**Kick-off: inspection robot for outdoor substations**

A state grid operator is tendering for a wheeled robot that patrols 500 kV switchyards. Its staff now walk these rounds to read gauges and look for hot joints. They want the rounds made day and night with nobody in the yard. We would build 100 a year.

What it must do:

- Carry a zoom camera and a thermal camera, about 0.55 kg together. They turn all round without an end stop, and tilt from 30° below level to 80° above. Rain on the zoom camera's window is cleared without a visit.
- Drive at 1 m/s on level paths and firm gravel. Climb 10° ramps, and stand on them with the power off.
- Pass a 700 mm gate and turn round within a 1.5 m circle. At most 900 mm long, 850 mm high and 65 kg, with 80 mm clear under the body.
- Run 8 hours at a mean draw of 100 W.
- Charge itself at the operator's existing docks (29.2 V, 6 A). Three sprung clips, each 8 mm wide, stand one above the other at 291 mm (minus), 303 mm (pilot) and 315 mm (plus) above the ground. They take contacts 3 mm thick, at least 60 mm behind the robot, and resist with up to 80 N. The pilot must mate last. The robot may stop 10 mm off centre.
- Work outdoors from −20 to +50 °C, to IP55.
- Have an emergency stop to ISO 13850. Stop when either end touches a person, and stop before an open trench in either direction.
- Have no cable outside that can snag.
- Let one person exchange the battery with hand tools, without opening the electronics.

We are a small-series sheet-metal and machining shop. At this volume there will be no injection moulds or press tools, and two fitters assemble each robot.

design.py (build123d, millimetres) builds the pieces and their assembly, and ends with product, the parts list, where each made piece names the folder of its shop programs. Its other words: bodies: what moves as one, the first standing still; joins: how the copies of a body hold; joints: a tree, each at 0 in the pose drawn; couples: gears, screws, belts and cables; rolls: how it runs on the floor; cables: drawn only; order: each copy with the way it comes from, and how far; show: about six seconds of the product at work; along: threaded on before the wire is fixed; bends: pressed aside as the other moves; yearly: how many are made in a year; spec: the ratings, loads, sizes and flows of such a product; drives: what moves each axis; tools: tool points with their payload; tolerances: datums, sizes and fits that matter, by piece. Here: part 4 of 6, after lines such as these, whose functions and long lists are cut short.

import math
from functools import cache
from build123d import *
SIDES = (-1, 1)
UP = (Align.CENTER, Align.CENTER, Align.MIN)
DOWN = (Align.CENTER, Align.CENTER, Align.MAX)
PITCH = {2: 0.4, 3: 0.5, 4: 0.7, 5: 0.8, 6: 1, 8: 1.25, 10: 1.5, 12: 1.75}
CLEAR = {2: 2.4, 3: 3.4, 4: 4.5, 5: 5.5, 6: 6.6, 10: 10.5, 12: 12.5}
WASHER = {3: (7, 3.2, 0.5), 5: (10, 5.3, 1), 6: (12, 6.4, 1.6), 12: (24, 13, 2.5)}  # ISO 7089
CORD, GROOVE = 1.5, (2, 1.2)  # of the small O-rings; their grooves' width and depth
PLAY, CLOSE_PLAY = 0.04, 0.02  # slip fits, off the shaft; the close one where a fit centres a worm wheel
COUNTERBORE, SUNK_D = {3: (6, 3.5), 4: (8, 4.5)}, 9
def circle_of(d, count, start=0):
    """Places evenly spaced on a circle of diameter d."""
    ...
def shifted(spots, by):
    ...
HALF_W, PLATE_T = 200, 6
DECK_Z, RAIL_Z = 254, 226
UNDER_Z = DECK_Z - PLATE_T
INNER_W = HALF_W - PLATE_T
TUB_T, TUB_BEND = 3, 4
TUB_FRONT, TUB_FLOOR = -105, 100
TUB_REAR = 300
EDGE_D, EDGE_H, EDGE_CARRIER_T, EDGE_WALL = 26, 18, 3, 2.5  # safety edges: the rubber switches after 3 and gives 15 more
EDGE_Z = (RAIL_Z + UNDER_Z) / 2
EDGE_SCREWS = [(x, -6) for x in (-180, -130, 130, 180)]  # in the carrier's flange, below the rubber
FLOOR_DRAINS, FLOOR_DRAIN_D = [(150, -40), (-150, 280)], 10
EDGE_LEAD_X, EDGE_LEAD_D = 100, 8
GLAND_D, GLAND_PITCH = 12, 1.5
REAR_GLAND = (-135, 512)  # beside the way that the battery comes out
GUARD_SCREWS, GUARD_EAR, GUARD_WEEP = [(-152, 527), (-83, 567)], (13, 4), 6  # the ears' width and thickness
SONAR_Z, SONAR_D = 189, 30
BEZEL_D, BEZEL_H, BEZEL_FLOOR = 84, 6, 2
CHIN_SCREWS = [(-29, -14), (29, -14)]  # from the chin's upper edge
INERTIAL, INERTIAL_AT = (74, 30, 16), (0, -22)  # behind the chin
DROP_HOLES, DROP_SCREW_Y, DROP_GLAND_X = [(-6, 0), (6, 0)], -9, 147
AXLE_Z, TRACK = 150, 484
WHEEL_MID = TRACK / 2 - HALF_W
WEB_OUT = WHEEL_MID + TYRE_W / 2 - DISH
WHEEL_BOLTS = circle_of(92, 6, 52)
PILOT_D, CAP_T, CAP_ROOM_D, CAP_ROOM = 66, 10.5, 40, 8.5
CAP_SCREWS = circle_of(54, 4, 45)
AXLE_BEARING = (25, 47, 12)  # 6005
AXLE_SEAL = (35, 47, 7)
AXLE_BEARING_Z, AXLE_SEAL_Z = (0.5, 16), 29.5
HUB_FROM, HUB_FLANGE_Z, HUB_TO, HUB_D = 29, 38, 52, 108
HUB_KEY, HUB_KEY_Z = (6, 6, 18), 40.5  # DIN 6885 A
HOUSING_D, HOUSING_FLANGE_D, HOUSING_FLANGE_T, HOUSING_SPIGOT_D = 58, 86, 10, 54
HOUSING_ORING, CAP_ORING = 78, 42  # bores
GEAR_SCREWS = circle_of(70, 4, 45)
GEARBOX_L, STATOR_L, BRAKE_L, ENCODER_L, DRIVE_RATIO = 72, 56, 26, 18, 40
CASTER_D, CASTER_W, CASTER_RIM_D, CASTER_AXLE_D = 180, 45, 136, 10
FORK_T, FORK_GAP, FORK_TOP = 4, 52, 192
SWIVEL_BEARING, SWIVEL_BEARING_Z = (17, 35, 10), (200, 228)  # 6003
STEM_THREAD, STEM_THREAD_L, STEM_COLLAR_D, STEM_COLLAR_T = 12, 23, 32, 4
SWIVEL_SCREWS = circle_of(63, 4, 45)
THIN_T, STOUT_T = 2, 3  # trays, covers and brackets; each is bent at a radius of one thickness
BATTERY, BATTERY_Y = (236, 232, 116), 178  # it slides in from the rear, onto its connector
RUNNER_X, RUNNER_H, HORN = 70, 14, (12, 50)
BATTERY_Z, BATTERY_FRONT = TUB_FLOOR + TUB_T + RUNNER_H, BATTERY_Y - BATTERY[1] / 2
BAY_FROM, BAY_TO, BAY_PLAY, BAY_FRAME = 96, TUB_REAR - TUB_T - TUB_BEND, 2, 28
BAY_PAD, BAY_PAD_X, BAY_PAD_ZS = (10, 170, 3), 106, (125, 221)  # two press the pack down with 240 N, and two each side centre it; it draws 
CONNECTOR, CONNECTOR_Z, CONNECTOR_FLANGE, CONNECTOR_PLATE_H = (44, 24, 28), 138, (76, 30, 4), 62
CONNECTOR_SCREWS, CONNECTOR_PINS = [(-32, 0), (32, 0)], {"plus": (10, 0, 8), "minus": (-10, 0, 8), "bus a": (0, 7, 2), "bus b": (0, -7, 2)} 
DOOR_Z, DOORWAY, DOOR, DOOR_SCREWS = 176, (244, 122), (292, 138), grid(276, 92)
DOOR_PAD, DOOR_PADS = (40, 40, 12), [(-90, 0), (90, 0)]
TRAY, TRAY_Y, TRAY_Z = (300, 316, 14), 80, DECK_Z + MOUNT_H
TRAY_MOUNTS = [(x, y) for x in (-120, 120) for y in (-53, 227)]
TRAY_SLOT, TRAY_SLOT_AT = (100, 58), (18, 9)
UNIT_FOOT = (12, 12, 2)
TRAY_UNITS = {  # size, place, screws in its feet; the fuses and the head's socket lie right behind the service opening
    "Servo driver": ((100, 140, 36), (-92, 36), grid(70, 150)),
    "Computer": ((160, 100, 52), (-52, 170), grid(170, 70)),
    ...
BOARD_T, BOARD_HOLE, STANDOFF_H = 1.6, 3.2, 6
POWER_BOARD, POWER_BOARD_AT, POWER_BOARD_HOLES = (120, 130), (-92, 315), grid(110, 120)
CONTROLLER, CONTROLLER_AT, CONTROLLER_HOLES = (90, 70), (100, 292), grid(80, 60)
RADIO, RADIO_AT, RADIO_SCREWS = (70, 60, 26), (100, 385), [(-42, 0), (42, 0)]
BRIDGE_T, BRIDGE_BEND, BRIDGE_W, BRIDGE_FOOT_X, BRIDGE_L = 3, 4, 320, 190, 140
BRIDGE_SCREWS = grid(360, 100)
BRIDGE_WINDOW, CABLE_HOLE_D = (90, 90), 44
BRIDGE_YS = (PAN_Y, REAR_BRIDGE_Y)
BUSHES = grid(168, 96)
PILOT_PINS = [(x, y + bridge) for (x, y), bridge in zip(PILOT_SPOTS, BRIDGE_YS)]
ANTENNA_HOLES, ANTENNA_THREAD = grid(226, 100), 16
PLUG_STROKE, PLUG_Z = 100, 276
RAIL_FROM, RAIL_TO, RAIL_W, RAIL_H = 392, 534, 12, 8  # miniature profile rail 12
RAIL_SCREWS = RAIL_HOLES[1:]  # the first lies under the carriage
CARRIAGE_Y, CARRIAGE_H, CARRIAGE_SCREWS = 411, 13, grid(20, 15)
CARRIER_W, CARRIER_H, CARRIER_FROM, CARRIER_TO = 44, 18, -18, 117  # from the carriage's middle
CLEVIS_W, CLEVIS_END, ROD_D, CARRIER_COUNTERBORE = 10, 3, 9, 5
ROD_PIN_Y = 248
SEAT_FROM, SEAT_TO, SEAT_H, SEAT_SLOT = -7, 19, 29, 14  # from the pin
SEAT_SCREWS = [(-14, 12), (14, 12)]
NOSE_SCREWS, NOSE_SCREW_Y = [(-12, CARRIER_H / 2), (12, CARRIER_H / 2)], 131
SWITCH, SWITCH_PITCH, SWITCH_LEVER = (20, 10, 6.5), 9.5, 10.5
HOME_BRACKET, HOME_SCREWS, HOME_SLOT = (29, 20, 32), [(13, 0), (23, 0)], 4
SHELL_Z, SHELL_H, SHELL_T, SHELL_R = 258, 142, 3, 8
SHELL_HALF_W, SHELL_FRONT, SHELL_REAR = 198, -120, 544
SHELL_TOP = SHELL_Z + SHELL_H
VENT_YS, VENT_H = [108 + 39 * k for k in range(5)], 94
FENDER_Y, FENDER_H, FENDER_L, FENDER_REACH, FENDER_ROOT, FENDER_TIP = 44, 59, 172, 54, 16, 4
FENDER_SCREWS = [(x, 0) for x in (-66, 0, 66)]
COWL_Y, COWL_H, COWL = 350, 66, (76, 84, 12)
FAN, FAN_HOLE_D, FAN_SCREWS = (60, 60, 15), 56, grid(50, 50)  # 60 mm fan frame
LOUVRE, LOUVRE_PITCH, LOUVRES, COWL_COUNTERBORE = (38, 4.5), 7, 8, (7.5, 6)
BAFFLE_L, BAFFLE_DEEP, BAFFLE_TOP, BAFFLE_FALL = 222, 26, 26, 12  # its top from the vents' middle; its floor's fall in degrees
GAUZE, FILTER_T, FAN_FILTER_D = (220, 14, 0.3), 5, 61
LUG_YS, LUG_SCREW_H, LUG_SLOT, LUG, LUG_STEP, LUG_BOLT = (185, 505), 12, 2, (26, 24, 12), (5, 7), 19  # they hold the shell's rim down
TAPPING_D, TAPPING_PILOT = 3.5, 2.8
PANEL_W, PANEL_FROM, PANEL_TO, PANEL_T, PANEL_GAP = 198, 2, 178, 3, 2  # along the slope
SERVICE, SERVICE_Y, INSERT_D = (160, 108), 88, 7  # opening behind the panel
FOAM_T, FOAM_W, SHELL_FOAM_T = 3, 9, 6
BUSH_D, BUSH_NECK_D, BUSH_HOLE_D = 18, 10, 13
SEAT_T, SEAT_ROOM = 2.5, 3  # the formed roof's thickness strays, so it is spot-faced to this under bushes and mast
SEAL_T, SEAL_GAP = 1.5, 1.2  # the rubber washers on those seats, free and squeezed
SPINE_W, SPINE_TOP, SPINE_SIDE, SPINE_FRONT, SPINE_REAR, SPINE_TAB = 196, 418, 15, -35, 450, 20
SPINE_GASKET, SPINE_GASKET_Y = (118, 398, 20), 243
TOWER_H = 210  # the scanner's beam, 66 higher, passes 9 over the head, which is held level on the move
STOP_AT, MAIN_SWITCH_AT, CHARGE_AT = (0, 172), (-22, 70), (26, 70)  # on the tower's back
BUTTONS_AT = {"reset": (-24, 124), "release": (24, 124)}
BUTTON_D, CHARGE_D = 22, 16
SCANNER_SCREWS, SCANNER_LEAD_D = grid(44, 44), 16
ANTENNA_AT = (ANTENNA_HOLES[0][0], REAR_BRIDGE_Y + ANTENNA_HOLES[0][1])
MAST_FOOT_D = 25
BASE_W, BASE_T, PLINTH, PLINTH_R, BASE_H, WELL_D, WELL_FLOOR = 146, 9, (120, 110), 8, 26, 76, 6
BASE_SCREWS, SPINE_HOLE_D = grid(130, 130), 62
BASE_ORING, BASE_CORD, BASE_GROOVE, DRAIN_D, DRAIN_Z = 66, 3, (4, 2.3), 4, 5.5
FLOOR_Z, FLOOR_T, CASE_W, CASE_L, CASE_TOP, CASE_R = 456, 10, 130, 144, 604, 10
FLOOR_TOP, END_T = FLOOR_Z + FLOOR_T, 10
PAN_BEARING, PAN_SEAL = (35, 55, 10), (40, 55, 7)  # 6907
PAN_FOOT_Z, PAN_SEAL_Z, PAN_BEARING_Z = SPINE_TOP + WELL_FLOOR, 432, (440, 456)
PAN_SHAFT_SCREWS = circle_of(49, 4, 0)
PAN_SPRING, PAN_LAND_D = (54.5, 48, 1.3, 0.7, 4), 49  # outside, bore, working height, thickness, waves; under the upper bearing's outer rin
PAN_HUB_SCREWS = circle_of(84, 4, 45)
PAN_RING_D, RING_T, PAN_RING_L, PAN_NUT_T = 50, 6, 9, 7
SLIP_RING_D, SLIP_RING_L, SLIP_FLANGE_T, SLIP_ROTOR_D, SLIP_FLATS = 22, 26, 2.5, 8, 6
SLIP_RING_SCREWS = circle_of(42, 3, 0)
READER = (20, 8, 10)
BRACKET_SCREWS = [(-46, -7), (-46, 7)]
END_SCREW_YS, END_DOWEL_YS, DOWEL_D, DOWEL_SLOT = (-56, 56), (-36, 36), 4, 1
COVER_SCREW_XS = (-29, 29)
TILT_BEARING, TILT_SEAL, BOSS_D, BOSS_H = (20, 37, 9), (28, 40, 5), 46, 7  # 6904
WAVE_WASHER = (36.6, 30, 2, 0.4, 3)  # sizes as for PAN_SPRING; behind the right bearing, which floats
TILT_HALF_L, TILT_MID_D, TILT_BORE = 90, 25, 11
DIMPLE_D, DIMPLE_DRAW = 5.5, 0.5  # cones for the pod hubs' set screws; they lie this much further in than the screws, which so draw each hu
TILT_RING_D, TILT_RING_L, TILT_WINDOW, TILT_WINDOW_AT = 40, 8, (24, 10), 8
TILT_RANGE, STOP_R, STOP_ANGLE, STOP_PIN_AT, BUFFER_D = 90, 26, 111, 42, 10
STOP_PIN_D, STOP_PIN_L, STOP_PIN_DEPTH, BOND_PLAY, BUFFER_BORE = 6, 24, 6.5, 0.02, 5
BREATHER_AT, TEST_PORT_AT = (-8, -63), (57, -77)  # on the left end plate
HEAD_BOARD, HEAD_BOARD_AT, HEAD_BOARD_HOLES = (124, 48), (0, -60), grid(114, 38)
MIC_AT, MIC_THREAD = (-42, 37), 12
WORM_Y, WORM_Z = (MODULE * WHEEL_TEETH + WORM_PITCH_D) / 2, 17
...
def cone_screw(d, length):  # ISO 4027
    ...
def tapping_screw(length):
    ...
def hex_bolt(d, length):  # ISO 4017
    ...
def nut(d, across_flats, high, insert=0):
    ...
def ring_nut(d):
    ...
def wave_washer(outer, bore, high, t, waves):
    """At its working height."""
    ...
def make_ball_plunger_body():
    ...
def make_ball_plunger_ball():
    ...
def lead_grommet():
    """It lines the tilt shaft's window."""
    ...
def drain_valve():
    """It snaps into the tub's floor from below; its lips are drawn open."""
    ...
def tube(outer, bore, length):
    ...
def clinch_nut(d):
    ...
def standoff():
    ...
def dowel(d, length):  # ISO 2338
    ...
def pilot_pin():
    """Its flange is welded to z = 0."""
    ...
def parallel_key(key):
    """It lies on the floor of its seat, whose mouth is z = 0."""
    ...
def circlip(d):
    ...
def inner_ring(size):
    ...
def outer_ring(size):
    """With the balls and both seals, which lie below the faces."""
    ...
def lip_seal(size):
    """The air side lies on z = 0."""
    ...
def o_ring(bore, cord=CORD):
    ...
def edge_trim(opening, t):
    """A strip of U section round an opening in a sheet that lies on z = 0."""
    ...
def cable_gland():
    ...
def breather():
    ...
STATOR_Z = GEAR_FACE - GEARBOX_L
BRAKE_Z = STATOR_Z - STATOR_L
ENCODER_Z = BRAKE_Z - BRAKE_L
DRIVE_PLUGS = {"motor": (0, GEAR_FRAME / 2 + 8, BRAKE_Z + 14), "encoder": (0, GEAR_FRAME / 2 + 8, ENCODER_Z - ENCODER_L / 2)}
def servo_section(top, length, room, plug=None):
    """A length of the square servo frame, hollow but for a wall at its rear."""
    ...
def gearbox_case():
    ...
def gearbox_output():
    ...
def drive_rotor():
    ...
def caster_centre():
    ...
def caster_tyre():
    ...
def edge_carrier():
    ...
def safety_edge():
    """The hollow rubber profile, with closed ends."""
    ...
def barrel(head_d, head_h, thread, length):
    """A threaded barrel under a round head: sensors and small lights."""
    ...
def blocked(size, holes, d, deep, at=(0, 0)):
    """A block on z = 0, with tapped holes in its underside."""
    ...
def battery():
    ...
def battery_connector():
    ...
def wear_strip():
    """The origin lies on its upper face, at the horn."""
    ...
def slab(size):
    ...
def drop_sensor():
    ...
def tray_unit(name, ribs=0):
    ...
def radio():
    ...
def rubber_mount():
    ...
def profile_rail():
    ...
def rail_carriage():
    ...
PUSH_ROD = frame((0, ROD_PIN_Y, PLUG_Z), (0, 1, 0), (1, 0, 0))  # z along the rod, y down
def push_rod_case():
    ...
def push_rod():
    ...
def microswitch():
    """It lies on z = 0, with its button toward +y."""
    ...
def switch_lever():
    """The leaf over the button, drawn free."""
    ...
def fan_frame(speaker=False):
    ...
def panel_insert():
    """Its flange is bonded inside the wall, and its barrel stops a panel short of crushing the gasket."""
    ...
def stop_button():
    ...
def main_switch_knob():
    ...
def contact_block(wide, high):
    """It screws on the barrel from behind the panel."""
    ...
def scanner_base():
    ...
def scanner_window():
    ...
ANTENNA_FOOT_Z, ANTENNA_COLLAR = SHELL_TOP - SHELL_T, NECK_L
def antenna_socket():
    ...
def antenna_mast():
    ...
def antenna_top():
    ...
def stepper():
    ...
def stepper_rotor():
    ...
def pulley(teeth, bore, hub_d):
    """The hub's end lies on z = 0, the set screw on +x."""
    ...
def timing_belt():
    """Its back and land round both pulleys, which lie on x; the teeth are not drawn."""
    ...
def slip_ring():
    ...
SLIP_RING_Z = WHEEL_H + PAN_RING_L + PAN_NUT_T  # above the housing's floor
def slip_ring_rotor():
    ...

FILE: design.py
def pan_ring():
    """Its hub lifts it, so that the reader clears the worm wheel."""
    with BuildPart() as ring:
        Cylinder(PAN_WHEEL_HUB_D / 2, PAN_RING_L, align=UP)
        with Locations((0, 0, PAN_RING_L)):
            Cylinder(PAN_RING_D / 2, RING_T, align=DOWN)
        Hole(PAN_BEARING[0] / 2)
    return ring.part


def tilt_ring():
    with BuildPart() as ring:
        Cylinder(TILT_RING_D / 2, RING_T, align=UP)
        Cylinder(TILT_MID_D / 2, TILT_RING_L, align=UP)
        Hole((TILT_BEARING[0] + PLAY) / 2)
    return ring.part


def tilt_reader():
    with BuildPart() as reader:
        Box(*READER, align=DOWN)
        with Locations(*READER_HOLES):
            Hole(CLEAR[3] / 2)
    return reader.part


def microphone_cap():
    with BuildPart() as cap:
        with Locations((0, 0, 44)):
            Cylinder(12, 25, align=UP)
        fillet(cap.edges().group_by(Axis.Z)[-1], 4)
    return cap.part


CAMERA_H = 2 * (CAMERA_AT[1] - SHELF_Z)
CAMERA_BACK = {"thermal": 76, "zoom": 93}


def camera(wide, front, back, lens_d):
    """The origin is its bracket's."""
    with BuildPart() as body:
        with Locations((0, (front + back) / 2, SHELF_Z)):
            Box(wide, back - front, CAMERA_H, align=UP)
        chamfer(body.edges().filter_by(Axis.Y), 3)
        with Locations(frame((0, -4, CAMERA_AT[1]), (0, 1, 0))):
            Cylinder(lens_d / 2, front + 5, align=UP)
            Cone(lens_d / 2 - 3, lens_d / 4, 3, align=UP, mode=Mode.SUBTRACT)
        with Locations(*[(0, y, SHELF_Z) for y in CAMERA_SCREW_YS]):
            Hole(3 / 2, 5)
    return body.part


WIPER_MOTOR_L = 38


def wiper_motor():
    with BuildPart() as motor:
        Box(12, 30, 2, align=DOWN)
        Box(12, 14, WIPER_MOTOR_L, align=DOWN)
        Cylinder(WIPER_NOSE_D / 2 - 0.02, FACE_T, align=UP)
        Hole(WIPER_SHAFT_D / 2 + 0.03, FACE_T + 2)
        with Locations(*WIPER_SCREWS):
            Hole(CLEAR[3] / 2)
    return motor.part


def wiper_shaft():
    with BuildPart() as shaft:
        with Locations((0, 0, FACE_T + WIPER_GAP + WIPER_T)):
            Cylinder(WIPER_SHAFT_D / 2 - 0.01, 2 * FACE_T + WIPER_GAP + WIPER_T + 1.95, align=DOWN)
            with Locations((0, -WIPER_SHAFT_D / 2)):
                Box(WIPER_SHAFT_D, 2 * FLAT_DEPTH, WIPER_T, align=DOWN, mode=Mode.SUBTRACT)
    return shaft.part


LAMP_AXIS = frame((0, LAMP_FROM, LAMP_Z), (0, 1, 0), (0, 0, 1))


def lamp_body():
    long = LAMP_TO - LAMP_FROM
    with BuildPart() as lamp:
        extrude(fitting_foot(), amount=FITTING_FOOT[2])
        Box(18, 26, LAMP_Z, align=UP)
        Cylinder(3.2, LAMP_NIPPLE, align=DOWN)  # the lead's bush
        with Locations(LAMP_AXIS):
            add(tube(LAMP_D, 0, long - 14))
            with Locations((0, 0, long - 14)):
                Cone(LAMP_D / 2, LAMP_D / 2 - 6, 14, align=UP)
            Cylinder(LAMP_D / 2 - 3, 1, align=UP, mode=Mode.SUBTRACT)
            with Locations((0, 0, 1)):
                Cylinder(LAMP_D / 2 - 2, 3, align=UP, mode=Mode.SUBTRACT)
    return lamp.part


def lamp_reflector():
    with BuildPart() as reflector:
        with Locations((0, 0, 1)):
            Cylinder(LAMP_D / 2 - 2, 3, align=UP)
            with Locations(*circle_of(18, 3, 40)):
                Cone(7, 2, 2.5, align=UP, mode=Mode.SUBTRACT)
    return reflector.part


# ======== Places of the copies
def each(frames, spots=((0, 0),), z=0, under=False):
    """The spots in each frame at height z; under turns what stands there to face -z."""
    frames = frames if isinstance(frames, list) else [frames]
    return [at * Pos(x, y, z) * (FLIP if under else Pos()) for at in frames for x, y in spots]


TRAY_FLOOR = Pos(0, 0, TRAY_Z + THIN_T)
BODY_BOARDS = [DECK * Pos(*at, STANDOFF_H) for at in (POWER_BOARD_AT, CONTROLLER_AT)]
HEAD_BOARD_PLACE = END_PLATES[1] * Pos(*HEAD_BOARD_AT, -STANDOFF_H) * Rot(0, 180, 0)
BOARD_POSTS = [at * Pos(x, y) for at, holes in zip([*BODY_BOARDS, HEAD_BOARD_PLACE], (POWER_BOARD_HOLES, CONTROLLER_HOLES, HEAD_BOARD_HOLES)) for x, y in holes]
BRIDGES = [DECK * Pos(0, y) for y in BRIDGE_YS]
ROD_SEAT = DECK * Pos(0, ROD_PIN_Y)
HOME_SWITCH = HOME * HOME_SWITCH_AT
FENDERS, COWLS = [flank(s, FENDER_Y, FENDER_H) for s in SIDES], [flank(s, COWL_Y, COWL_H) for s in SIDES]
BAFFLES = [flank(s, sum(VENT_YS) / len(VENT_YS), VENT_H) * Pos(0, 0, -SHELL_T) for s in SIDES]
GAUZES = [at * frame((0, BAFFLE_TOP, GAUZE[1] / 2 - BAFFLE_DEEP), (0, 1, 0), (1, 0, 0)) for at in BAFFLES]
DROP_SENSORS = [at * DROP_FACE for at in DROP_BRACKETS]
BAY_Y = (BAY_FROM + BAY_TO) / 2
BAY_PADS = [*[frame((s * BAY_PAD_X, BAY_Y, BATTERY_Z + BATTERY[2] + BAY_PLAY), (0, 0, -1), (1, 0, 0)) for s in SIDES],
            *[frame((s * (BATTERY[0] / 2 + BAY_PLAY), BAY_Y, z), (-s, 0, 0), (0, 0, 1)) for s in SIDES for z in BAY_PAD_ZS]]
ON_TOWER = TOWER * TOWER_BACK
SCANNER = TOWER * Pos(0, 0, TOWER_H)
ANTENNA = Pos(*ANTENNA_AT, ANTENNA_FOOT_Z)
PAN_FOOT, FLOOR = HEAD * Pos(0, 0, PAN_FOOT_Z), HEAD * Pos(0, 0, FLOOR_Z)
ON_FLOOR = WORM_DRIVES[0]
WORM_WHEELS = [at * Rot(0, 0, 90) for at in WORM_DRIVES]
PAN_SHAFT = PAN_FOOT * Rot(0, 0, 90)

PLUNGERS = [at * BLOCK_BACK * Pos(0, 0, WORM_Y + FAR_BEARING[1] / 2 + BALL_PLUNGER_S - PLUNGER_PRESS - BLOCK_TO) * FLIP for at in WORM_DRIVES]
WORMS = [at * frame((0, WORM_Y, WORM_Z), (1, 0, 0), (0, -1, 0)) for at in WORM_DRIVES]
MOTOR_PLATES = [at * BLOCK_END for at in WORM_DRIVES]
STEPPERS = [at * frame((-BLOCK_L / 2, MOTOR_Y, MOTOR_Z), (-1, 0, 0), (0, 0, 1)) for at in WORM_DRIVES]
WORM_PULLEYS = [at * Pos(0, 0, PULLEY_X) * Rot(0, 180, 0) for at in WORMS]
MOTOR_PULLEYS = [at * Pos(0, 0, -PULLEY_X - BLOCK_L / 2) for at in STEPPERS]
MOTOR_BOLTS = each(MOTOR_PLATES, shifted(MOTOR_SCREWS, (MOTOR_Y, MOTOR_Z)), -MOTOR_PLATE_T, True)
BELTS = [at * frame((PULLEY_X - (PULLEY_HUB_L + PULLEY_L) / 2, WORM_Y, WORM_Z), (1, 0, 0), (0, MOTOR_Y - WORM_Y, MOTOR_Z - WORM_Z)) for at in WORM_DRIVES]
MIC = HEAD * Pos(*MIC_AT, CASE_TOP + THIN_T)
ROOFS = [PODS[0] * Pos(0, -FITTING_Y, POD_H / 2), PODS[1] * POD_ROOF]
SHELVES = [at * Pos(spot[0], -FACE_Y) for at, spot in zip(PODS, (THERMAL_AT, CAMERA_AT))]
WIPER = FACES[1] * Pos(*WIPER_AT)
WIPER_TURNED = WIPER * Rot(0, 0, WIPER_PARK)
WIPER_ARM = WIPER_TURNED * Pos(0, 0, FACE_T + WIPER_GAP)


def radial(frames, z, r):
    """A set screw on +x of each frame, whose top lies at radius r."""
    return [at * frame((r, 0, z), (1, 0, 0)) for at in frames]


CONE_TIP_R = (TILT_BEARING[0] - DIMPLE_D) / 2 + DIMPLE_DRAW + 5 / 8  # where the flat tip of an M5 cone point stands when its side meets the dimple

# Every screw, the ring nuts, the plungers and the dowels are set with medium thread lock. Glands, vents, sensors and panel controls have
# their own gaskets. Screws, bushes and feet on an outer wall, and the joints round the head's floor, are set in sealant. None of it is drawn
SCREWS = {  # kind, thread, length, places
    "Edge screw": ("ISO7380", 4, 10, each(ENDS, EDGE_SCREWS, EDGE_CARRIER_T)),
    "Chin screw": ("ISO7380", 4, 10, each(CHIN, CHIN_SCREWS)),
    "Drop sensor screw": ("ISO7380", 3, 6, each(DROP_SENSORS, DROP_HOLES, -THIN_T, True)),
    "Drop bracket screw": ("ISO7380", 3, 8, each(DROP_BRACKETS, DROP_SCREWS, -THIN_T, True)),
    "Guard screw": ("ISO7380", 4, 10, each(Pos(0, 0, UNDER_Z), GUARD_SCREWS, -GUARD_EAR[1], True)),
    "Gearbox screw": ("ISO4762", 5, 25, each(DRIVES, GEAR_SCREWS, HOUSING_FLANGE_T)),
    "Wheel bolt": ("ISO4762", 6, 16, each(DRIVES, WHEEL_BOLTS, WEB_OUT + WASHER[6][2])),
    "Hub cap screw": ("ISO10642", 4, 16, each(DRIVES, CAP_SCREWS, HUB_TO + CAP_T)),
    "Swivel screw": ("ISO4762", 6, 16, each(SWIVELS, SWIVEL_SCREWS, DECK_Z)),
    "Connector screw": ("ISO7380", 4, 10, each(CONNECTOR_SEAT, CONNECTOR_SCREWS, CONNECTOR_FLANGE[2])),
    "Door screw": ("ISO7380", 4, 12, each(TUB_BACK, DOOR_SCREWS, PANEL_GAP + PLATE_T)),
    "Unit screw, thread lock": ("ISO7380", 4, 8, each(TRAY_FLOOR, UNIT_SCREWS, UNIT_FOOT[2])),
    "Tray screw": ("ISO7380", 4, 8, each(TRAY_FLOOR, TRAY_MOUNTS)),
    "Radio screw": ("ISO7380", 4, 8, each(DECK, shifted(RADIO_SCREWS, RADIO_AT), 2)),
    "Board screw": ("ISO7380", 3, 6, each(BOARD_POSTS, z=BOARD_T)),
    "Bridge screw": ("ISO4762", 5, 10, each(BRIDGES, BRIDGE_SCREWS, BRIDGE_T + WASHER[5][2])),
    "Rail screw": ("ISO4762", 3, 8, each(DECK, RAIL_SCREWS, RAIL_H - 4.5)),
    "Carriage screw": ("ISO4762", 3, 16, each(CARRIER, CARRIAGE_SCREWS, CARRIER_H - CARRIER_COUNTERBORE)),
    "Seat screw": ("ISO4762", 4, 35, each(ROD_SEAT, SEAT_SCREWS, SEAT_H)),
    "Clevis screw": ("ISO4762", 4, 35, [frame((CARRIER_W / 2, y, PLUG_Z), (1, 0, 0)) for y in (ROD_PIN_Y, CARRIAGE_Y)]),
    "Nose screw": ("ISO4762", 4, 25, each(CARRIER * CARRIER_END, NOSE_SCREWS, NOSE_SCREW_Y - CARRIER_TO)),
    "Home switch screw": ("ISO4762", 2, 10, each(HOME_SWITCH, SWITCH_HOLES, SWITCH[2])),
    "Home bracket screw": ("ISO7380", 3, 8, each(HOME, HOME_SCREWS, STOUT_T)),
    "Fender screw": ("TAPPING", TAPPING_D, 16, each(FENDERS, FENDER_SCREWS, -SHELL_T, True)),
    "Cowl screw": ("TAPPING", TAPPING_D, 32, each(COWLS, FAN_SCREWS, COWL[2] - COWL_COUNTERBORE[1])),
    "Lug bolt": ("ISO4762", 5, 30, each(DECK, LUG_BOLTS, LUG[1])),
    "Rim screw": ("ISO7380", 4, 12, LUG_WALLS),
    "Spine screw": ("ISO7380", 5, 30, each(SPINE, SHELL_BUSHES)),
    "Panel screw": ("ISO7380", 4, 10, each(FRONT, PANEL_INSERTS + TAB_NUTS, PANEL_GAP + PANEL_T)),
    "Scanner screw": ("ISO7380", 3, 8, each(SCANNER, SCANNER_SCREWS, -THIN_T, True)),
    "Base screw": ("ISO4762", 5, 16, each(SPINE * HEAD, BASE_SCREWS, BASE_T)),
    "Pan shaft screw": ("ISO7380", 4, 12, each(SPINE * HEAD, PAN_SHAFT_SCREWS, 0, True)),
    "Floor screw": ("ISO4762", 4, 12, each(ON_FLOOR, PAN_HUB_SCREWS, -COUNTERBORE[4][1])),
    "Slip ring screw": ("ISO7380", 3, 8, each(ON_FLOOR, SLIP_RING_SCREWS, SLIP_RING_Z + SLIP_FLANGE_T)),
    "Bracket screw": ("ISO7380", 3, 8, each(ON_FLOOR, BRACKET_SCREWS, THIN_T)),
    "Pan reader screw": ("ISO7380", 3, 6, each(ON_FLOOR * PAN_READER, READER_HOLES, THIN_T)),
    "Tilt reader screw": ("ISO4762", 3, 16, each(END_PLATES[1], shifted(READER_HOLES, TILT_READER_AT), -READER[2], True)),
    "Block screw": ("ISO4762", 4, 30, each(WORM_DRIVES, BLOCK_SCREWS, BLOCK_H - BLOCK_COUNTERBORE)),
    "Motor plate screw": ("ISO7380", 4, 12, each(MOTOR_PLATES, PLATE_SCREWS, -MOTOR_PLATE_T, True)),
    "Stepper screw": ("ISO4017", 3, 8, each(MOTOR_BOLTS, z=WASHER[3][2])),  # in the finished head an open spanner reaches them from the side
    "Worm pulley screw": ("ISO4026", 3, 5, radial(WORM_PULLEYS, PULLEY_HUB_L / 2, WORM_JOURNAL_D / 2 - FLAT_DEPTH + 5)),
    "Motor pulley screw": ("ISO4026", 3, 5, radial(MOTOR_PULLEYS, PULLEY_HUB_L / 2, NEMA_SHAFT_D / 2 - FLAT_DEPTH + 5)),
    "End plate screw": ("ISO7380", 4, 20, each(END_PLATES, END_SCREWS, END_T)),
    "Tie screw": ("ISO7380", 5, 20, each(END_PLATES, TIE_SCREWS, END_T)),
    "Test port screw": ("ISO7380", 6, 10, each(END_PLATES[0], [TEST_PORT_AT], END_T)),
    "Cover screw": ("ISO7380", 4, 10, each([FLOOR * at for at in floor_edge(COVER_SCREW_XS, "y")], z=THIN_T)),
    "Pod hub screw": ("ISO4762", 4, 12, each(POD_HUBS, POD_HUB_SCREWS, POD_HUB_T - COUNTERBORE[4][1])),
    "Pod set screw": ("ISO4027", 5, 16, each([hub * at for hub in POD_HUBS for at in POD_HUB_TAPS], z=CONE_TIP_R + 16 - POD_HUB_D / 2)),
    "Face screw": ("ISO4762", 3, 16, each(FACES, POD_SCREWS, FACE_T - COUNTERBORE[3][1])),
    "Back screw": ("ISO7380", 3, 16, each(BACKS, POD_SCREWS, BACK_T)),
    "Shelf screw": ("ISO7380", 3, 8, [at * frame((x, THIN_T, z), (0, 1, 0)) for at in SHELVES for x, z in SHELF_SCREWS]),
    "Camera screw": ("ISO7380", 3, 6, each(SHELVES, [(0, y) for y in CAMERA_SCREW_YS], SHELF_Z - THIN_T, True)),
    "Fitting screw": ("ISO7380", 3, 10, each(ROOFS, FITTING_SCREWS, FITTING_FOOT[2])),
    "Wiper motor screw": ("ISO7380", 3, 8, each(WIPER, WIPER_SCREWS, -2, True)),
    "Wiper set screw": ("ISO4026", 3, 4, [WIPER_ARM * frame((0, FLAT_DEPTH - WIPER_SHAFT_D / 2 - 4, WIPER_T / 2), (0, -1, 0))]),
}


def screws(name):
    kind, d, length, places = SCREWS[name]
    makers = {"ISO4762": cap_screw, "ISO7380": button_screw, "ISO10642": sunk_screw, "ISO4017": hex_bolt, "ISO4026": set_screw, "ISO4027": cone_screw}
    shape = tapping_screw(length) if kind == "TAPPING" else makers[kind](d, length)
    return copies(places, shape)


def copies(places, shape):
    return [at * shape for at in places]


AXLE_BEARINGS = [at * Pos(0, 0, z) for at in DRIVES for z in AXLE_BEARING_Z]
SWIVEL_BEARINGS = [at * Pos(0, 0, z) for at in SWIVELS for z in SWIVEL_BEARING_Z]
PAN_BEARINGS = [HEAD * Pos(0, 0, z) for z in PAN_BEARING_Z]

# Foam and rubber are drawn at their free size, and reach into one or both of the faces that squeeze them. Free size to gap: shell gasket 6 to 4,
# spine gasket 20 to 15, panel, port and door gaskets 3 to 2, cover gaskets 5 to 3.4, battery pads 12 to 8, bay pads 3 to 2, sealing washers 1.5 to 1.2, pod gaskets 1 to 0.8.
if __name__ == "__main__":
    assembly = Compound(children=[
        Pos(0, 0, UNDER_Z) * make_deck(),  # Deck-1
        TUB * make_tub(),  # Tub-1
        *copies([frame((x, 0, AXLE_Z), (1, 0, 0), (0, 1, 0)) for x in (-HALF_W, INNER_W)], make_side_plate()),  # Side plate
        *copies(each(ENDS, z=-PLATE_T), make_bumper_bar()),  # Bumper bar
        DECK * Pos(0, SHELL_FRONT - 2) * make_sill(),  # Sill-1
        *copies([frame((s * RUNNER_X - PLATE_T / 2, BATTERY_FRONT, TUB_FLOOR + TUB_T), (1, 0, 0), (0, 1, 0)) for s in SIDES], make_battery_runner()),  # Battery runner
        CONNECTOR_SEAT * make_connector_plate(),  # Connector plate-1
        Pos(0, BAY_Y, TUB_FLOOR + TUB_T + BAY[2]) * make_battery_bay(),  # Battery bay-1
        *copies([Pos(s * RUNNER_X, BATTERY_FRONT, BATTERY_Z) for s in SIDES], wear_strip()),  # Wear strip
        *copies(BAY_PADS, slab(BAY_PAD)),  # Bay pad
        *copies(each(TUB, FLOOR_DRAINS), drain_valve()),  # Drain valve
        *copies(ENDS, edge_carrier()),  # Edge carrier
        *copies(ENDS, safety_edge()),  # Safety edge
        TUB_FACE * Pos(EDGE_LEAD_X, EDGE_Z) * cable_gland(),  # Cable gland-1
        DECK * Pos(*REAR_GLAND) * cable_gland(),  # Cable gland-2
        TUB_FACE * Pos(EDGE_LEAD_X, EDGE_Z, -TUB_T) * FLIP * nut(GLAND_D, 15, 3),  # Gland nut-1
        *copies(DROP_BRACKETS, make_drop_sensor_bracket()),  # Drop sensor bracket
        *copies(DROP_SENSORS, drop_sensor()),  # Drop sensor
        *copies(each(TUB_FACE, DROP_GLANDS, -TUB_T, True), cable_gland()),  # Drop lead gland
        *copies(each(TUB_FACE, DROP_GLANDS), nut(GLAND_D, 15, 3)),  # Drop gland nut
        TUB_FACE * Pos(0, SONAR_Z) * make_sonar_bezel(),  # Sonar bezel-1
        TUB_FACE * Pos(0, SONAR_Z, BEZEL_FLOOR) * barrel(SONAR_D + 4, 3, SONAR_D, 40),  # Ultrasonic sensor-1
        TUB_FACE * Pos(0, SONAR_Z, -TUB_T) * FLIP * nut(SONAR_D, 36, 5),  # Sensor nut-1
        CHIN * Pos(0, 0, -TUB_T) * Rot(0, 180, 0) * blocked(INERTIAL, CHIN_SCREWS, 4, 8, INERTIAL_AT),  # Inertial unit-1
        *screws("Edge screw"),  # Edge screw
        *screws("Chin screw"),  # Chin screw
        *screws("Drop sensor screw"),  # Drop sensor screw
        *screws("Drop bracket screw"),  # Drop bracket screw
        Pos(0, 0, UNDER_Z) * make_lead_guard(),  # Lead guard-1
        *screws("Guard screw"),  # Guard screw

        *copies(DRIVES, gearbox_case()),  # Gearbox case
        *copies(DRIVES, gearbox_output()),  # Gearbox output
        *copies(DRIVES, servo_section(STATOR_Z, STATOR_L, 32, DRIVE_PLUGS["motor"])),  # Drive motor stator
        *copies(DRIVES, drive_rotor()),  # Drive motor rotor
        *copies(DRIVES, servo_section(BRAKE_Z, BRAKE_L, 42)),  # Drive brake
        *copies(DRIVES, servo_section(ENCODER_Z, ENCODER_L, 44, DRIVE_PLUGS["encoder"])),  # Drive encoder
        *copies(DRIVES, make_axle_housing()),  # Axle housing
        *copies(each(DRIVES, z=GROOVE[1] - CORD / 2), o_ring(HOUSING_ORING)),  # Housing O-ring
        *copies(AXLE_BEARINGS, outer_ring(AXLE_BEARING)),  # Axle bearing outer
        *copies(AXLE_BEARINGS, inner_ring(AXLE_BEARING)),  # Axle bearing inner
        *copies(each(DRIVES, z=AXLE_SEAL_Z + AXLE_SEAL[2], under=True), lip_seal(AXLE_SEAL)),  # Axle seal
        *copies(DRIVES, make_axle()),  # Axle
        *copies(each(DRIVES, z=AXLE_BEARING_Z[0] + AXLE_BEARING[2]), make_axle_spacer()),  # Axle spacer
        *copies(each(DRIVES, z=AXLE_GROOVE + 0.1), circlip(25)),  # Axle circlip
        *copies([at * AXLE_KEY for at in DRIVES], parallel_key(HUB_KEY)),  # Hub key
        *copies([at * Rot(0, 0, 180) for at in DRIVES], make_hub()),  # Hub
        *copies(each(DRIVES, z=HUB_TO), ring_nut(AXLE_BEARING[0])),  # Hub nut
        *copies(each(DRIVES, z=HUB_TO - GROOVE[1] + CORD / 2), o_ring(CAP_ORING)),  # Cap O-ring
        *copies(each(DRIVES, z=HUB_TO), make_hub_cap()),  # Hub cap
        *copies(each(DRIVES, z=WHEEL_MID), make_rim()),  # Rim
        *copies(each(DRIVES, z=WHEEL_MID), make_tyre()),  # Tyre
        *screws("Gearbox screw"),  # Gearbox screw
        *copies(each(DRIVES, WHEEL_BOLTS, WEB_OUT), tube(*WASHER[6])),  # Wheel washer
        *screws("Wheel bolt"),  # Wheel bolt
        *screws("Hub cap screw"),  # Hub cap screw

        *copies(each(SWIVELS, z=SWIVEL_BEARING_Z[0]), make_swivel_housing()),  # Swivel housing
        *copies(SWIVEL_BEARINGS, outer_ring(SWIVEL_BEARING)),  # Swivel bearing outer
        *copies(SWIVEL_BEARINGS, inner_ring(SWIVEL_BEARING)),  # Swivel bearing inner
        *copies(each(FORKS, z=FORK_TOP), make_caster_stem()),  # Caster stem
        *copies(each(SWIVELS, z=SWIVEL_BEARING_Z[0] + SWIVEL_BEARING[2]), make_stem_spacer()),  # Stem spacer
        *copies(each(FORKS, z=FORK_TOP + STEM_GROOVE), circlip(17)),  # Stem circlip
        *copies(each(FORKS, z=FORK_TOP), make_fork_crown()),  # Fork crown
        *copies([at * FLIP * Pos(0, 0, z) for at in CASTERS for z in (FORK_GAP / 2, -FORK_GAP / 2 - FORK_T)], make_fork_cheek()),  # Fork cheek
        *copies(each(FORKS, z=FORK_TOP - FORK_T, under=True), tube(*WASHER[STEM_THREAD])),  # Stem washer
        *copies(each(FORKS, z=FORK_TOP - FORK_T - WASHER[STEM_THREAD][2], under=True), nut(STEM_THREAD, 18, 10.8, 3.6)),  # Stem nut
        *copies(CASTERS, caster_centre()),  # Caster wheel centre
        *copies(CASTERS, caster_tyre()),  # Caster tyre
        *copies(each(CASTERS, z=-FORK_GAP / 2), tube(15, CASTER_AXLE_D + 0.1, FORK_GAP)),  # Caster wheel sleeve
        *copies(each(CASTERS, z=FORK_GAP / 2 + FORK_T), hex_bolt(CASTER_AXLE_D, 75)),  # Caster bolt
        *copies(each(CASTERS, z=-FORK_GAP / 2 - FORK_T, under=True), nut(CASTER_AXLE_D, 16, 8.4, 3)),  # Caster nut
        *screws("Swivel screw"),  # Swivel screw

        Pos(0, BATTERY_Y, BATTERY_Z) * battery(),  # Battery-1
        CONNECTOR_SEAT * battery_connector(),  # Battery connector-1
        *copies(each(TUB_BACK, DOOR_SCREWS), panel_insert()),  # Door insert
        TUB_BACK * Pos(0, 0, PANEL_GAP - FOAM_T) * make_door_gasket(),  # Door gasket-1
        TUB_BACK * Pos(0, 0, PANEL_GAP) * make_battery_door(),  # Battery door-1
        *copies(each(TUB_BACK, DOOR_PADS, (PANEL_GAP + BATTERY_FRONT + BATTERY[1] - TUB_REAR - DOOR_PAD[2]) / 2), make_battery_pad()),  # Battery pad
        *copies(each(DECK, TRAY_MOUNTS), rubber_mount()),  # Tray mount
        Pos(0, TRAY_Y, TRAY_Z) * make_electronics_tray(),  # Electronics tray-1
        Pos(*TRAY_SLOT_AT, TRAY_Z) * edge_trim(RectangleRounded(*TRAY_SLOT, 8), THIN_T),  # Tray trim-1
        *copies(each(TRAY_FLOOR, UNIT_SCREWS, -THIN_T, True), clinch_nut(4)),  # Tray nut
        TRAY_FLOOR * Pos(*TRAY_UNITS["Servo driver"][1]) * tray_unit("Servo driver", 7),  # Servo driver-1
        TRAY_FLOOR * Pos(*TRAY_UNITS["Computer"][1]) * tray_unit("Computer", 13),  # Computer-1
        TRAY_FLOOR * Pos(*TRAY_UNITS["Ethernet switch"][1]) * tray_unit("Ethernet switch"),  # Ethernet switch-1
        TRAY_FLOOR * Pos(*TRAY_UNITS["Contactor"][1]) * tray_unit("Contactor"),  # Contactor-1
        TRAY_FLOOR * Pos(*TRAY_UNITS["Converter"][1]) * tray_unit("Converter"),  # Converter-1
        TRAY_FLOOR * Pos(*TRAY_UNITS["Amplifier"][1]) * tray_unit("Amplifier"),  # Amplifier-1
        TRAY_FLOOR * Pos(*TRAY_UNITS["Fuse holder"][1]) * tray_unit("Fuse holder"),  # Fuse holder-1
        TRAY_FLOOR * Pos(*TRAY_UNITS["Fuse block"][1]) * tray_unit("Fuse block"),  # Fuse block-1
        TRAY_FLOOR * Pos(*TRAY_UNITS["Safety relay"][1]) * tray_unit("Safety relay"),  # Safety relay-1
        TRAY_FLOOR * Pos(*TRAY_UNITS["Head socket"][1]) * tray_unit("Head socket"),  # Head socket-1
        DECK * Pos(*RADIO_AT) * radio(),  # Radio-1
        BODY_BOARDS[0] * make_power_board(),  # Power board-1
        BODY_BOARDS[1] * make_controller_board(),  # Controller board-1
        *copies(each(BOARD_POSTS, z=-STANDOFF_H), standoff()),  # Board standoff
        *copies(BRIDGES, make_bridge()),  # Bridge
        *copies(each(BRIDGES, BUSHES, BRIDGE_H - BRIDGE_T, True), clinch_nut(5)),  # Bridge nut
        *copies(each(BRIDGES, z=BRIDGE_H - BRIDGE_T), edge_trim(Circle(CABLE_HOLE_D / 2), BRIDGE_T)),  # Bridge trim
        *copies(each(BRIDGES, BRIDGE_SCREWS, BRIDGE_T), tube(*WASHER[5])),  # Bridge washer
        *screws("Connector screw"),  # Connector screw
        *screws("Door screw"),  # Door screw
        *screws("Unit screw, thread lock"),  # Unit screw, thread lock
        *screws("Tray screw"),  # Tray screw
        *screws("Radio screw"),  # Radio screw
        *screws("Board screw"),  # Board screw
        *screws("Bridge screw"),  # Bridge screw

        DECK * profile_rail(),  # Plug rail-1
        DECK * Pos(0, CARRIAGE_Y) * rail_carriage(),  # Plug carriage-1
        CARRIER * make_contact_carrier(),  # Contact carrier-1
        CARRIER * make_plug_nose(),  # Plug nose-1
        *copies([CARRIER * at for at in BLADES], make_contact_blade()),  # Contact blade
        ROD_SEAT * make_rod_seat(),  # Rod seat-1
        PUSH_ROD * push_rod_case(),  # Push rod case-1
        PUSH_ROD * push_rod(),  # Push rod-1
        HOME_SWITCH * microswitch(),  # Limit switch-1
        HOME_SWITCH * switch_lever(),  # Switch lever-1
        HOME * make_home_switch_bracket(),  # Home switch bracket-1
        *screws("Rail screw"),  # Rail screw
        *screws("Carriage screw"),  # Carriage screw
        *screws("Seat screw"),  # Seat screw
        *screws("Clevis screw"),  # Clevis screw
        *screws("Nose screw"),  # Nose screw
        *screws("Home switch screw"),  # Home switch screw
        *screws("Home bracket screw"),  # Home bracket screw

        SHELL * make_shell(),  # Shell-1
        Pos(0, 0, (DECK_Z + SHELL_Z - SHELL_FOAM_T) / 2) * make_shell_gasket(),  # Shell gasket-1
        *copies(LUGS, make_shell_lug()),  # Shell lug
        *copies(FENDERS, make_fender()),  # Fender

        *copies(COWLS, make_cowl()),  # Cowl
        *copies(BAFFLES, make_vent_baffle()),  # Vent baffle
        *copies(GAUZES, slab(GAUZE)),  # Vent gauze
        COWLS[0] * tube(FAN_FILTER_D, 0, FILTER_T),  # Fan filter-1
        *copies(each(COWLS, z=-SHELL_T), make_fan_baffle()),  # Fan baffle
        COWLS[0] * Pos(0, 0, -SHELL_T) * fan_frame(),  # Fan-1
        COWLS[1] * Pos(0, 0, -SHELL_T) * fan_frame(speaker=True),  # Speaker-1
        *copies(each(FRONT, PANEL_INSERTS), panel_insert()),  # Panel insert
        FRONT * Pos(0, SERVICE_Y) * make_panel_gasket(),  # Panel gasket-1
        FRONT * Pos(0, 0, PANEL_GAP) * make_front_panel(),  # Front panel-1
        REAR * make_port_gasket(),  # Port gasket-1
        Pos(0, SPINE_GASKET_Y, (SHELL_TOP + SPINE_TOP - STOUT_T - SPINE_GASKET[2]) / 2) * make_spine_gasket(),  # Spine gasket-1
        *copies(each(BRIDGES, BUSHES, BRIDGE_H), make_shell_bush()),  # Shell bush
        *copies(each(BRIDGES, BUSHES, BRIDGE_H + SEAT_T), tube(BUSH_D, BUSH_NECK_D, SEAL_T)),  # Bush washer
        SPINE * make_spine(),  # Spine-1
        *copies(each(SPINE, PILOT_PINS, -STOUT_T, True), pilot_pin()),  # Spine pin
        *copies(each(SPINE * TAB, TAB_NUTS, -STOUT_T, True), clinch_nut(4)),  # Tab nut
        *copies(each(SPINE * HEAD, BASE_SCREWS, -STOUT_T, True), clinch_nut(5)),  # Base nut
        TOWER * make_tower_wall(),  # Tower wall-1
        TOWER * make_tower_back(),  # Tower back-1
        ON_TOWER * Pos(*STOP_AT) * stop_button(),  # Emergency stop button-1
        ON_TOWER * Pos(*STOP_AT, -THIN_T) * contact_block(30, 36),  # Stop contact block-1
        *copies(each(ON_TOWER, BUTTONS_AT.values()), barrel(29, 10, BUTTON_D, 14)),  # Push button
        *copies(each(ON_TOWER, BUTTONS_AT.values(), -THIN_T), contact_block(30, 36)),  # Button contact block
        ON_TOWER * Pos(*MAIN_SWITCH_AT) * main_switch_knob(),  # Main switch knob-1
        ON_TOWER * Pos(*MAIN_SWITCH_AT, -THIN_T) * contact_block(48, 48),  # Main switch-1
        ON_TOWER * Pos(*CHARGE_AT) * barrel(21, 8, CHARGE_D, 14),  # Charge socket-1
        ON_TOWER * Pos(*CHARGE_AT, -THIN_T) * FLIP * nut(CHARGE_D, 19, 3),  # Panel nut-1
        ANTENNA * Pos(0, 0, -BRIDGE_T) * FLIP * nut(ANTENNA_THREAD, 19, 3),  # Panel nut-2
        SCANNER * scanner_base(),  # Laser scanner-1
        SCANNER * scanner_window(),  # Scanner window-1
        ANTENNA * antenna_socket(),  # Antenna socket-1
        ANTENNA * Pos(0, 0, SEAT_T) * tube(MAST_FOOT_D, ANTENNA_THREAD + 3, SEAL_T),  # Antenna washer-1
        ANTENNA * Pos(0, 0, ANTENNA_COLLAR) * antenna_mast(),  # Antenna mast-1
        ANTENNA * Pos(0, 0, ANTENNA_COLLAR) * antenna_top(),  # Antenna top-1
        *screws("Fender screw"),  # Fender screw
        *screws("Cowl screw"),  # Cowl screw
        *screws("Lug bolt"),  # Lug bolt
        *screws("Rim screw"),  # Rim screw
        *screws("Spine screw"),  # Spine screw
        *screws("Panel screw"),  # Panel screw
        *screws("Scanner screw"),  # Scanner screw

        SPINE * HEAD * make_head_base(),  # Head base-1
        SPINE * HEAD * Pos(0, 0, BASE_GROOVE[1] - BASE_CORD / 2) * o_ring(BASE_ORING, BASE_CORD),  # Base O-ring-1
        PAN_SHAFT * make_pan_shaft(),  # Pan shaft-1
        FLOOR * make_pan_hub(),  # Pan hub-1
        HEAD * Pos(0, 0, PAN_SEAL_Z) * lip_seal(PAN_SEAL),  # Pan seal-1
        *copies(PAN_BEARINGS, outer_ring(PAN_BEARING)),  # Pan bearing outer
        *copies(PAN_BEARINGS, inner_ring(PAN_BEARING)),  # Pan bearing inner
        PAN_BEARINGS[0] * Pos(0, 0, PAN_BEARING[2]) * make_pan_spacer(),  # Pan spacer-1
        FLOOR * Pos(0, 0, PAN_LAND[1]) * wave_washer(*PAN_SPRING),  # Pan wave spring-1
        FLOOR * make_head_floor(),  # Head floor-1
        *copies([PAN_SHAFT * PAN_KEY, TILT_SHAFT * TILT_KEY], parallel_key(WHEEL_KEY)),  # Worm wheel key
        WORM_WHEELS[0] * worm_wheel(PAN_BEARING[0], PAN_WHEEL_HUB_D),  # Pan worm wheel-1
        ON_FLOOR * Pos(0, 0, WHEEL_H) * pan_ring(),  # Pan encoder ring-1
        ON_FLOOR * Pos(0, 0, WHEEL_H + PAN_RING_L) * make_pan_nut(),  # Pan nut-1
        ON_FLOOR * Pos(0, 0, SLIP_RING_Z) * slip_ring(),  # Slip ring-1
        ON_FLOOR * Pos(0, 0, SLIP_RING_Z) * slip_ring_rotor(),  # Slip ring rotor-1
        ON_FLOOR * make_slip_ring_bracket(),  # Slip ring bracket-1
        ON_FLOOR * PAN_READER * FLIP * blocked((READER[0], READER[2], READER[1]), READER_HOLES, 3, 5),  # Pan encoder reader-1
        *copies(WORM_DRIVES, make_worm_block()),  # Worm block
        *copies(WORMS, make_worm()),  # Worm
        *copies(each(WORM_DRIVES, BLOCK_PINS, -BLOCK_PIN_DEPTH), dowel(DOWEL_D, BLOCK_PIN_L)),  # Block pin
        *copies(each(WORMS, z=NEAR_X), outer_ring(NEAR_BEARING)),  # Pulley bearing outer
        *copies(each(WORMS, z=NEAR_X), inner_ring(NEAR_BEARING)),  # Pulley bearing inner
        *copies(each(WORMS, z=FAR_X), outer_ring(FAR_BEARING)),  # Worm bearing outer
        *copies(each(WORMS, z=FAR_X), inner_ring(FAR_BEARING)),  # Worm bearing inner
        *copies(PLUNGERS, make_ball_plunger_body()),  # Worm plunger
        *copies([at * Pos(0, 0, -PLUNGER_PRESS) for at in PLUNGERS], make_ball_plunger_ball()),  # Plunger ball
        *copies(each(WORMS, z=-BLOCK_L / 2), tube(*WORM_SHIM)),  # Worm shim
        *copies(each(MOTOR_PLATES, z=-MOTOR_PLATE_T), make_motor_plate()),  # Motor plate
        *copies(STEPPERS, stepper()),  # Stepper motor
        *copies(STEPPERS, stepper_rotor()),  # Stepper rotor
        *copies(MOTOR_BOLTS, tube(*WASHER[3])),  # Stepper washer
        *copies(WORM_PULLEYS, pulley(PULLEY_TEETH[0], WORM_JOURNAL_D, 18)),  # Worm pulley
        *copies(MOTOR_PULLEYS, pulley(PULLEY_TEETH[1], NEMA_SHAFT_D, 15)),  # Motor pulley
        *copies(BELTS, timing_belt()),  # Timing belt
        END_PLATES[0] * make_left_end_plate(),  # Left end plate-1
        END_PLATES[1] * make_right_end_plate(),  # Right end plate-1
        *copies(each(END_PLATES[0], TIE_SCREWS, under=True), make_tie_bar()),  # Tie bar
        *copies(each(END_PLATES, END_DOWELS, 1 - DOWEL_DEPTH), dowel(DOWEL_D, 16)),  # End plate dowel
        *copies(END_PLATES, outer_ring(TILT_BEARING)),  # Tilt bearing outer
        *copies(END_PLATES, inner_ring(TILT_BEARING)),  # Tilt bearing inner
        *copies(each(END_PLATES, z=END_T + BOSS_H, under=True), lip_seal(TILT_SEAL)),  # Tilt seal
        END_PLATES[1] * Pos(0, 0, TILT_BEARING[2]) * wave_washer(*WAVE_WASHER),  # Wave washer-1
        TILT_SHAFT * make_tilt_shaft(),  # Tilt shaft-1
        TILT_SHAFT * lead_grommet(),  # Lead grommet-1
        WORM_WHEELS[1] * worm_wheel(TILT_BEARING[0], TILT_WHEEL_HUB_D),  # Tilt worm wheel-1
        TILT_SHAFT * Pos(0, 0, TILT_MID[1]) * tilt_ring(),  # Tilt encoder ring-1
        END_PLATES[1] * Pos(*TILT_READER_AT) * tilt_reader(),  # Tilt encoder reader-1
        TILT_SHAFT * frame((0, TILT_BORE / 2 + 0.5, STOP_PIN_AT), (0, 1, 0)) * dowel(STOP_PIN_D - BOND_PLAY, STOP_PIN_L),  # Tilt dog-1
        *copies(each(END_PLATES[1], STOP_PINS, STOP_PIN_DEPTH, True), dowel(STOP_PIN_D - BOND_PLAY, STOP_PIN_L)),  # Stop pin
        *copies(each(END_PLATES[1], STOP_PINS, STOP_PIN_DEPTH - STOP_PIN_L), tube(BUFFER_D, BUFFER_BORE, 10)),  # Stop buffer
        HEAD_BOARD_PLACE * make_head_board(),  # Head board-1
        *copies(END_PLATES, make_cover_gasket()),  # Cover gasket
        FLOOR * make_head_cover(),  # Head cover-1
        END_PLATES[0] * Pos(*BREATHER_AT, END_T) * breather(),  # Head breather-1
        MIC * barrel(26, 44, MIC_THREAD, 12),  # Microphone-1
        MIC * microphone_cap(),  # Microphone cap-1
        MIC * Pos(0, 0, -THIN_T) * FLIP * nut(MIC_THREAD, 15, 3),  # Gland nut-2
        *screws("Base screw"),  # Base screw
        *screws("Pan shaft screw"),  # Pan shaft screw
        *screws("Floor screw"),  # Floor screw
        *screws("Slip ring screw"),  # Slip ring screw
        *screws("Bracket screw"),  # Bracket screw
        *screws("Pan reader screw"),  # Pan reader screw
        *screws("Tilt reader screw"),  # Tilt reader screw
        *screws("Block screw"),  # Block screw
        *screws("Motor plate screw"),  # Motor plate screw
        *screws("Stepper screw"),  # Stepper screw
        *screws("Worm pulley screw"),  # Worm pulley screw
        *screws("Motor pulley screw"),  # Motor pulley screw
        *screws("End plate screw"),  # End plate screw
        *screws("Tie screw"),  # Tie screw
        *screws("Test port screw"),  # Test port screw
        *screws("Cover screw"),  # Cover screw

        *copies(POD_BODIES, make_pod_body()),  # Pod body
        *copies(POD_HUBS, make_pod_hub()),  # Pod hub
        *copies(each(POD_HUBS, z=-0.4 * CORD), o_ring(POD_SPIGOT_D)),  # Pod O-ring
        *copies([TILT_SHAFT * at for at in POD_KEYS], parallel_key(WHEEL_KEY)),  # Pod key
        *copies(each(FACES + BACKS, z=-POD_GASKET_T), make_pod_gasket()),  # Pod gasket
        *copies(BACKS, make_pod_back()),  # Pod back
        *copies([at * POD_BREATHER for at in POD_BODIES], breather()),  # Pod breather
        *copies(each([at * POD_BREATHER for at in POD_BODIES], z=-POD_WALL, under=True), nut(GLAND_D, 15, 3)),  # Breather nut
        FACES[0] * make_thermal_face(),  # Thermal face-1
        FACES[1] * make_camera_face(),  # Camera face-1
        FACES[0] * Pos(*THERMAL_AT, FACE_T - WINDOW_T) * tube(THERMAL_WINDOW_D, 0, WINDOW_T),  # Thermal window-1
        FACES[1] * Pos(*CAMERA_AT, FACE_T - WINDOW_T) * tube(CAMERA_WINDOW_D, 0, WINDOW_T),  # Camera window-1
        FACES[0] * Pos(*FINDER_AT, FACE_T - LIGHT_HEAD_T) * barrel(LIGHT_D, LIGHT_HEAD_T, LIGHT_THREAD, 24),  # Range finder-1
        FACES[0] * Pos(*POINTER_AT, FACE_T) * barrel(10, 1, POINTER_THREAD, 26),  # Laser pointer-1
        *copies(each(FACES[1], LIGHTS_AT, FACE_T - LIGHT_HEAD_T), barrel(LIGHT_D, LIGHT_HEAD_T, LIGHT_THREAD, 24)),  # Illuminator
        *copies(SHELVES, make_camera_bracket()),  # Camera bracket
        SHELVES[0] * camera(46, 18, CAMERA_BACK["thermal"], 40),  # Thermal camera-1
        SHELVES[1] * camera(50, 5, CAMERA_BACK["zoom"], 44),  # Zoom camera-1
        WIPER * wiper_motor(),  # Wiper motor-1
        WIPER_TURNED * wiper_shaft(),  # Wiper shaft-1
        WIPER_ARM * make_wiper_arm(),  # Wiper arm-1
        WIPER_ARM * frame((0, WIPER_SLOT_Y, WIPER_SLOT_DEPTH), (1, 0, 0), (0, 1, 0)) * make_wiper_blade(),  # Wiper blade-1
        ROOFS[0] * lamp_body(),  # Lamp-1
        ROOFS[0] * LAMP_AXIS * lamp_reflector(),  # Lamp reflector-1
        ROOFS[1] * barrel(12, 64, PROBE_THREAD, 6),  # Climate probe-1
        ROOFS[1] * make_probe_hood(),  # Probe hood-1
        *screws("Pod hub screw"),  # Pod hub screw
        *screws("Pod set screw"),  # Pod set screw
        *screws("Face screw"),  # Face screw
        *screws("Back screw"),  # Back screw
        *screws("Shelf screw"),  # Shelf screw
        *screws("Camera screw"),  # Camera screw
        *screws("Fitting screw"),  # Fitting screw
        *screws("Wiper motor screw"),  # Wiper motor screw
        *screws("Wiper set screw"),  # Wiper set screw
    ])


# ======== The product
def made(name, material, finish, **more):
    return {name: {"folder": name.lower().replace(" ", "_"), "material": material, "finish": finish, **more}}


def bought(name, what, material=None, finish=None, grams=None, threads=None, **more):
    said = {"bought": what, "material": material, "finish": finish, "grams": grams, "threads": threads, **more}
    return {name: {key: value for key, value in said.items() if value is not None}}


def female(d, spots, start, end, pitch=None):
    return [{"male": False, "d": d, "pitch": pitch or PITCH[d], "from": [x, y, start], "to": [x, y, end]} for x, y in spots]


def male(d, start, end, pitch=None):
    return [{"male": True, "d": d, "pitch": pitch or PITCH[d], "from": [0, 0, start], "to": [0, 0, end]}]


def point(at, x=0, y=0, z=0):
    return [round(v, 3) for v in (at * Pos(x, y, z)).position]


def way(at, x=0, y=0, z=1):
    return [round(v, 5) for v in (at * Pos(x, y, z)).position - at.position]


def threads_at(d, frames, deep):
    return [{"male": False, "d": d, "pitch": PITCH[d], "from": point(at), "to": point(at, z=-deep)} for at in frames]


def named(*pieces):
    """Copies' names from (piece, number, number, ...); a bare name is its first copy."""
    return [f"{p[0]}-{k}" for p in [(p, 1) if isinstance(p, str) else p for p in pieces] for k in p[1:]]


def share(name, k, parts=2):
    """The k-th of equal shares of a screw's copies."""
    count = len(SCREWS[name][3]) // parts
    return (name, *range(k * count + 1, (k + 1) * count + 1))


def whole(*names):
    return [share(name, 0, 1) for name in names]


def put(pieces, towards=None, travel=40, **more):
    pieces = named(*pieces) if isinstance(pieces, list) else [pieces] if str(pieces[0]) == "@" else named(pieces)
    return {"put": pieces, **({"from": towards, "travel": travel} if towards else {}), **more}


def drive_in(which, travel=None):
    """Steps that screw in these copies, each along its own axis."""
    name, *numbers = share(which, 0, 1) if isinstance(which, str) else which
    ways = {}
    for k in numbers:
        ways.setdefault(tuple(way(SCREWS[name][3][k - 1])), []).append(k)
    return [put((name, *ks), list(towards), travel or SCREWS[name][2] + 2) for towards, ks in ways.items()]


def group(name, *steps):
    return {"group": name, "steps": list(steps)}


def bearing(kind, k):
    return [(f"{kind} bearing outer", k), (f"{kind} bearing inner", k)]


X, Y, Z = [1, 0, 0], [0, 1, 0], [0, 0, 1]
LEFT, AHEAD, BELOW = [-1, 0, 0], [0, -1, 0], [0, 0, -1]
HANDS, AXES = ("left", "right"), ("pan", "tilt")
O = [(0, 0)]
SHEET, BAR = "aluminium 5052-H32", "aluminium 6061-T6"
BLACK, WHITE, SHELL_WHITE = "#161616 paint", "#f0eded paint", "#f1eee6 plastic"
DRIVE_UNIT = "brushless servo motor 24 V 200 W 3000 rpm 0.64 N m with planetary gearbox 40:1, spring brake 0.4 N m and encoder 2500 lines, frame 60"
CASTER_WHEEL = "castor wheel 180 x 45, rubber on aluminium, two ball bearings, axle M10"
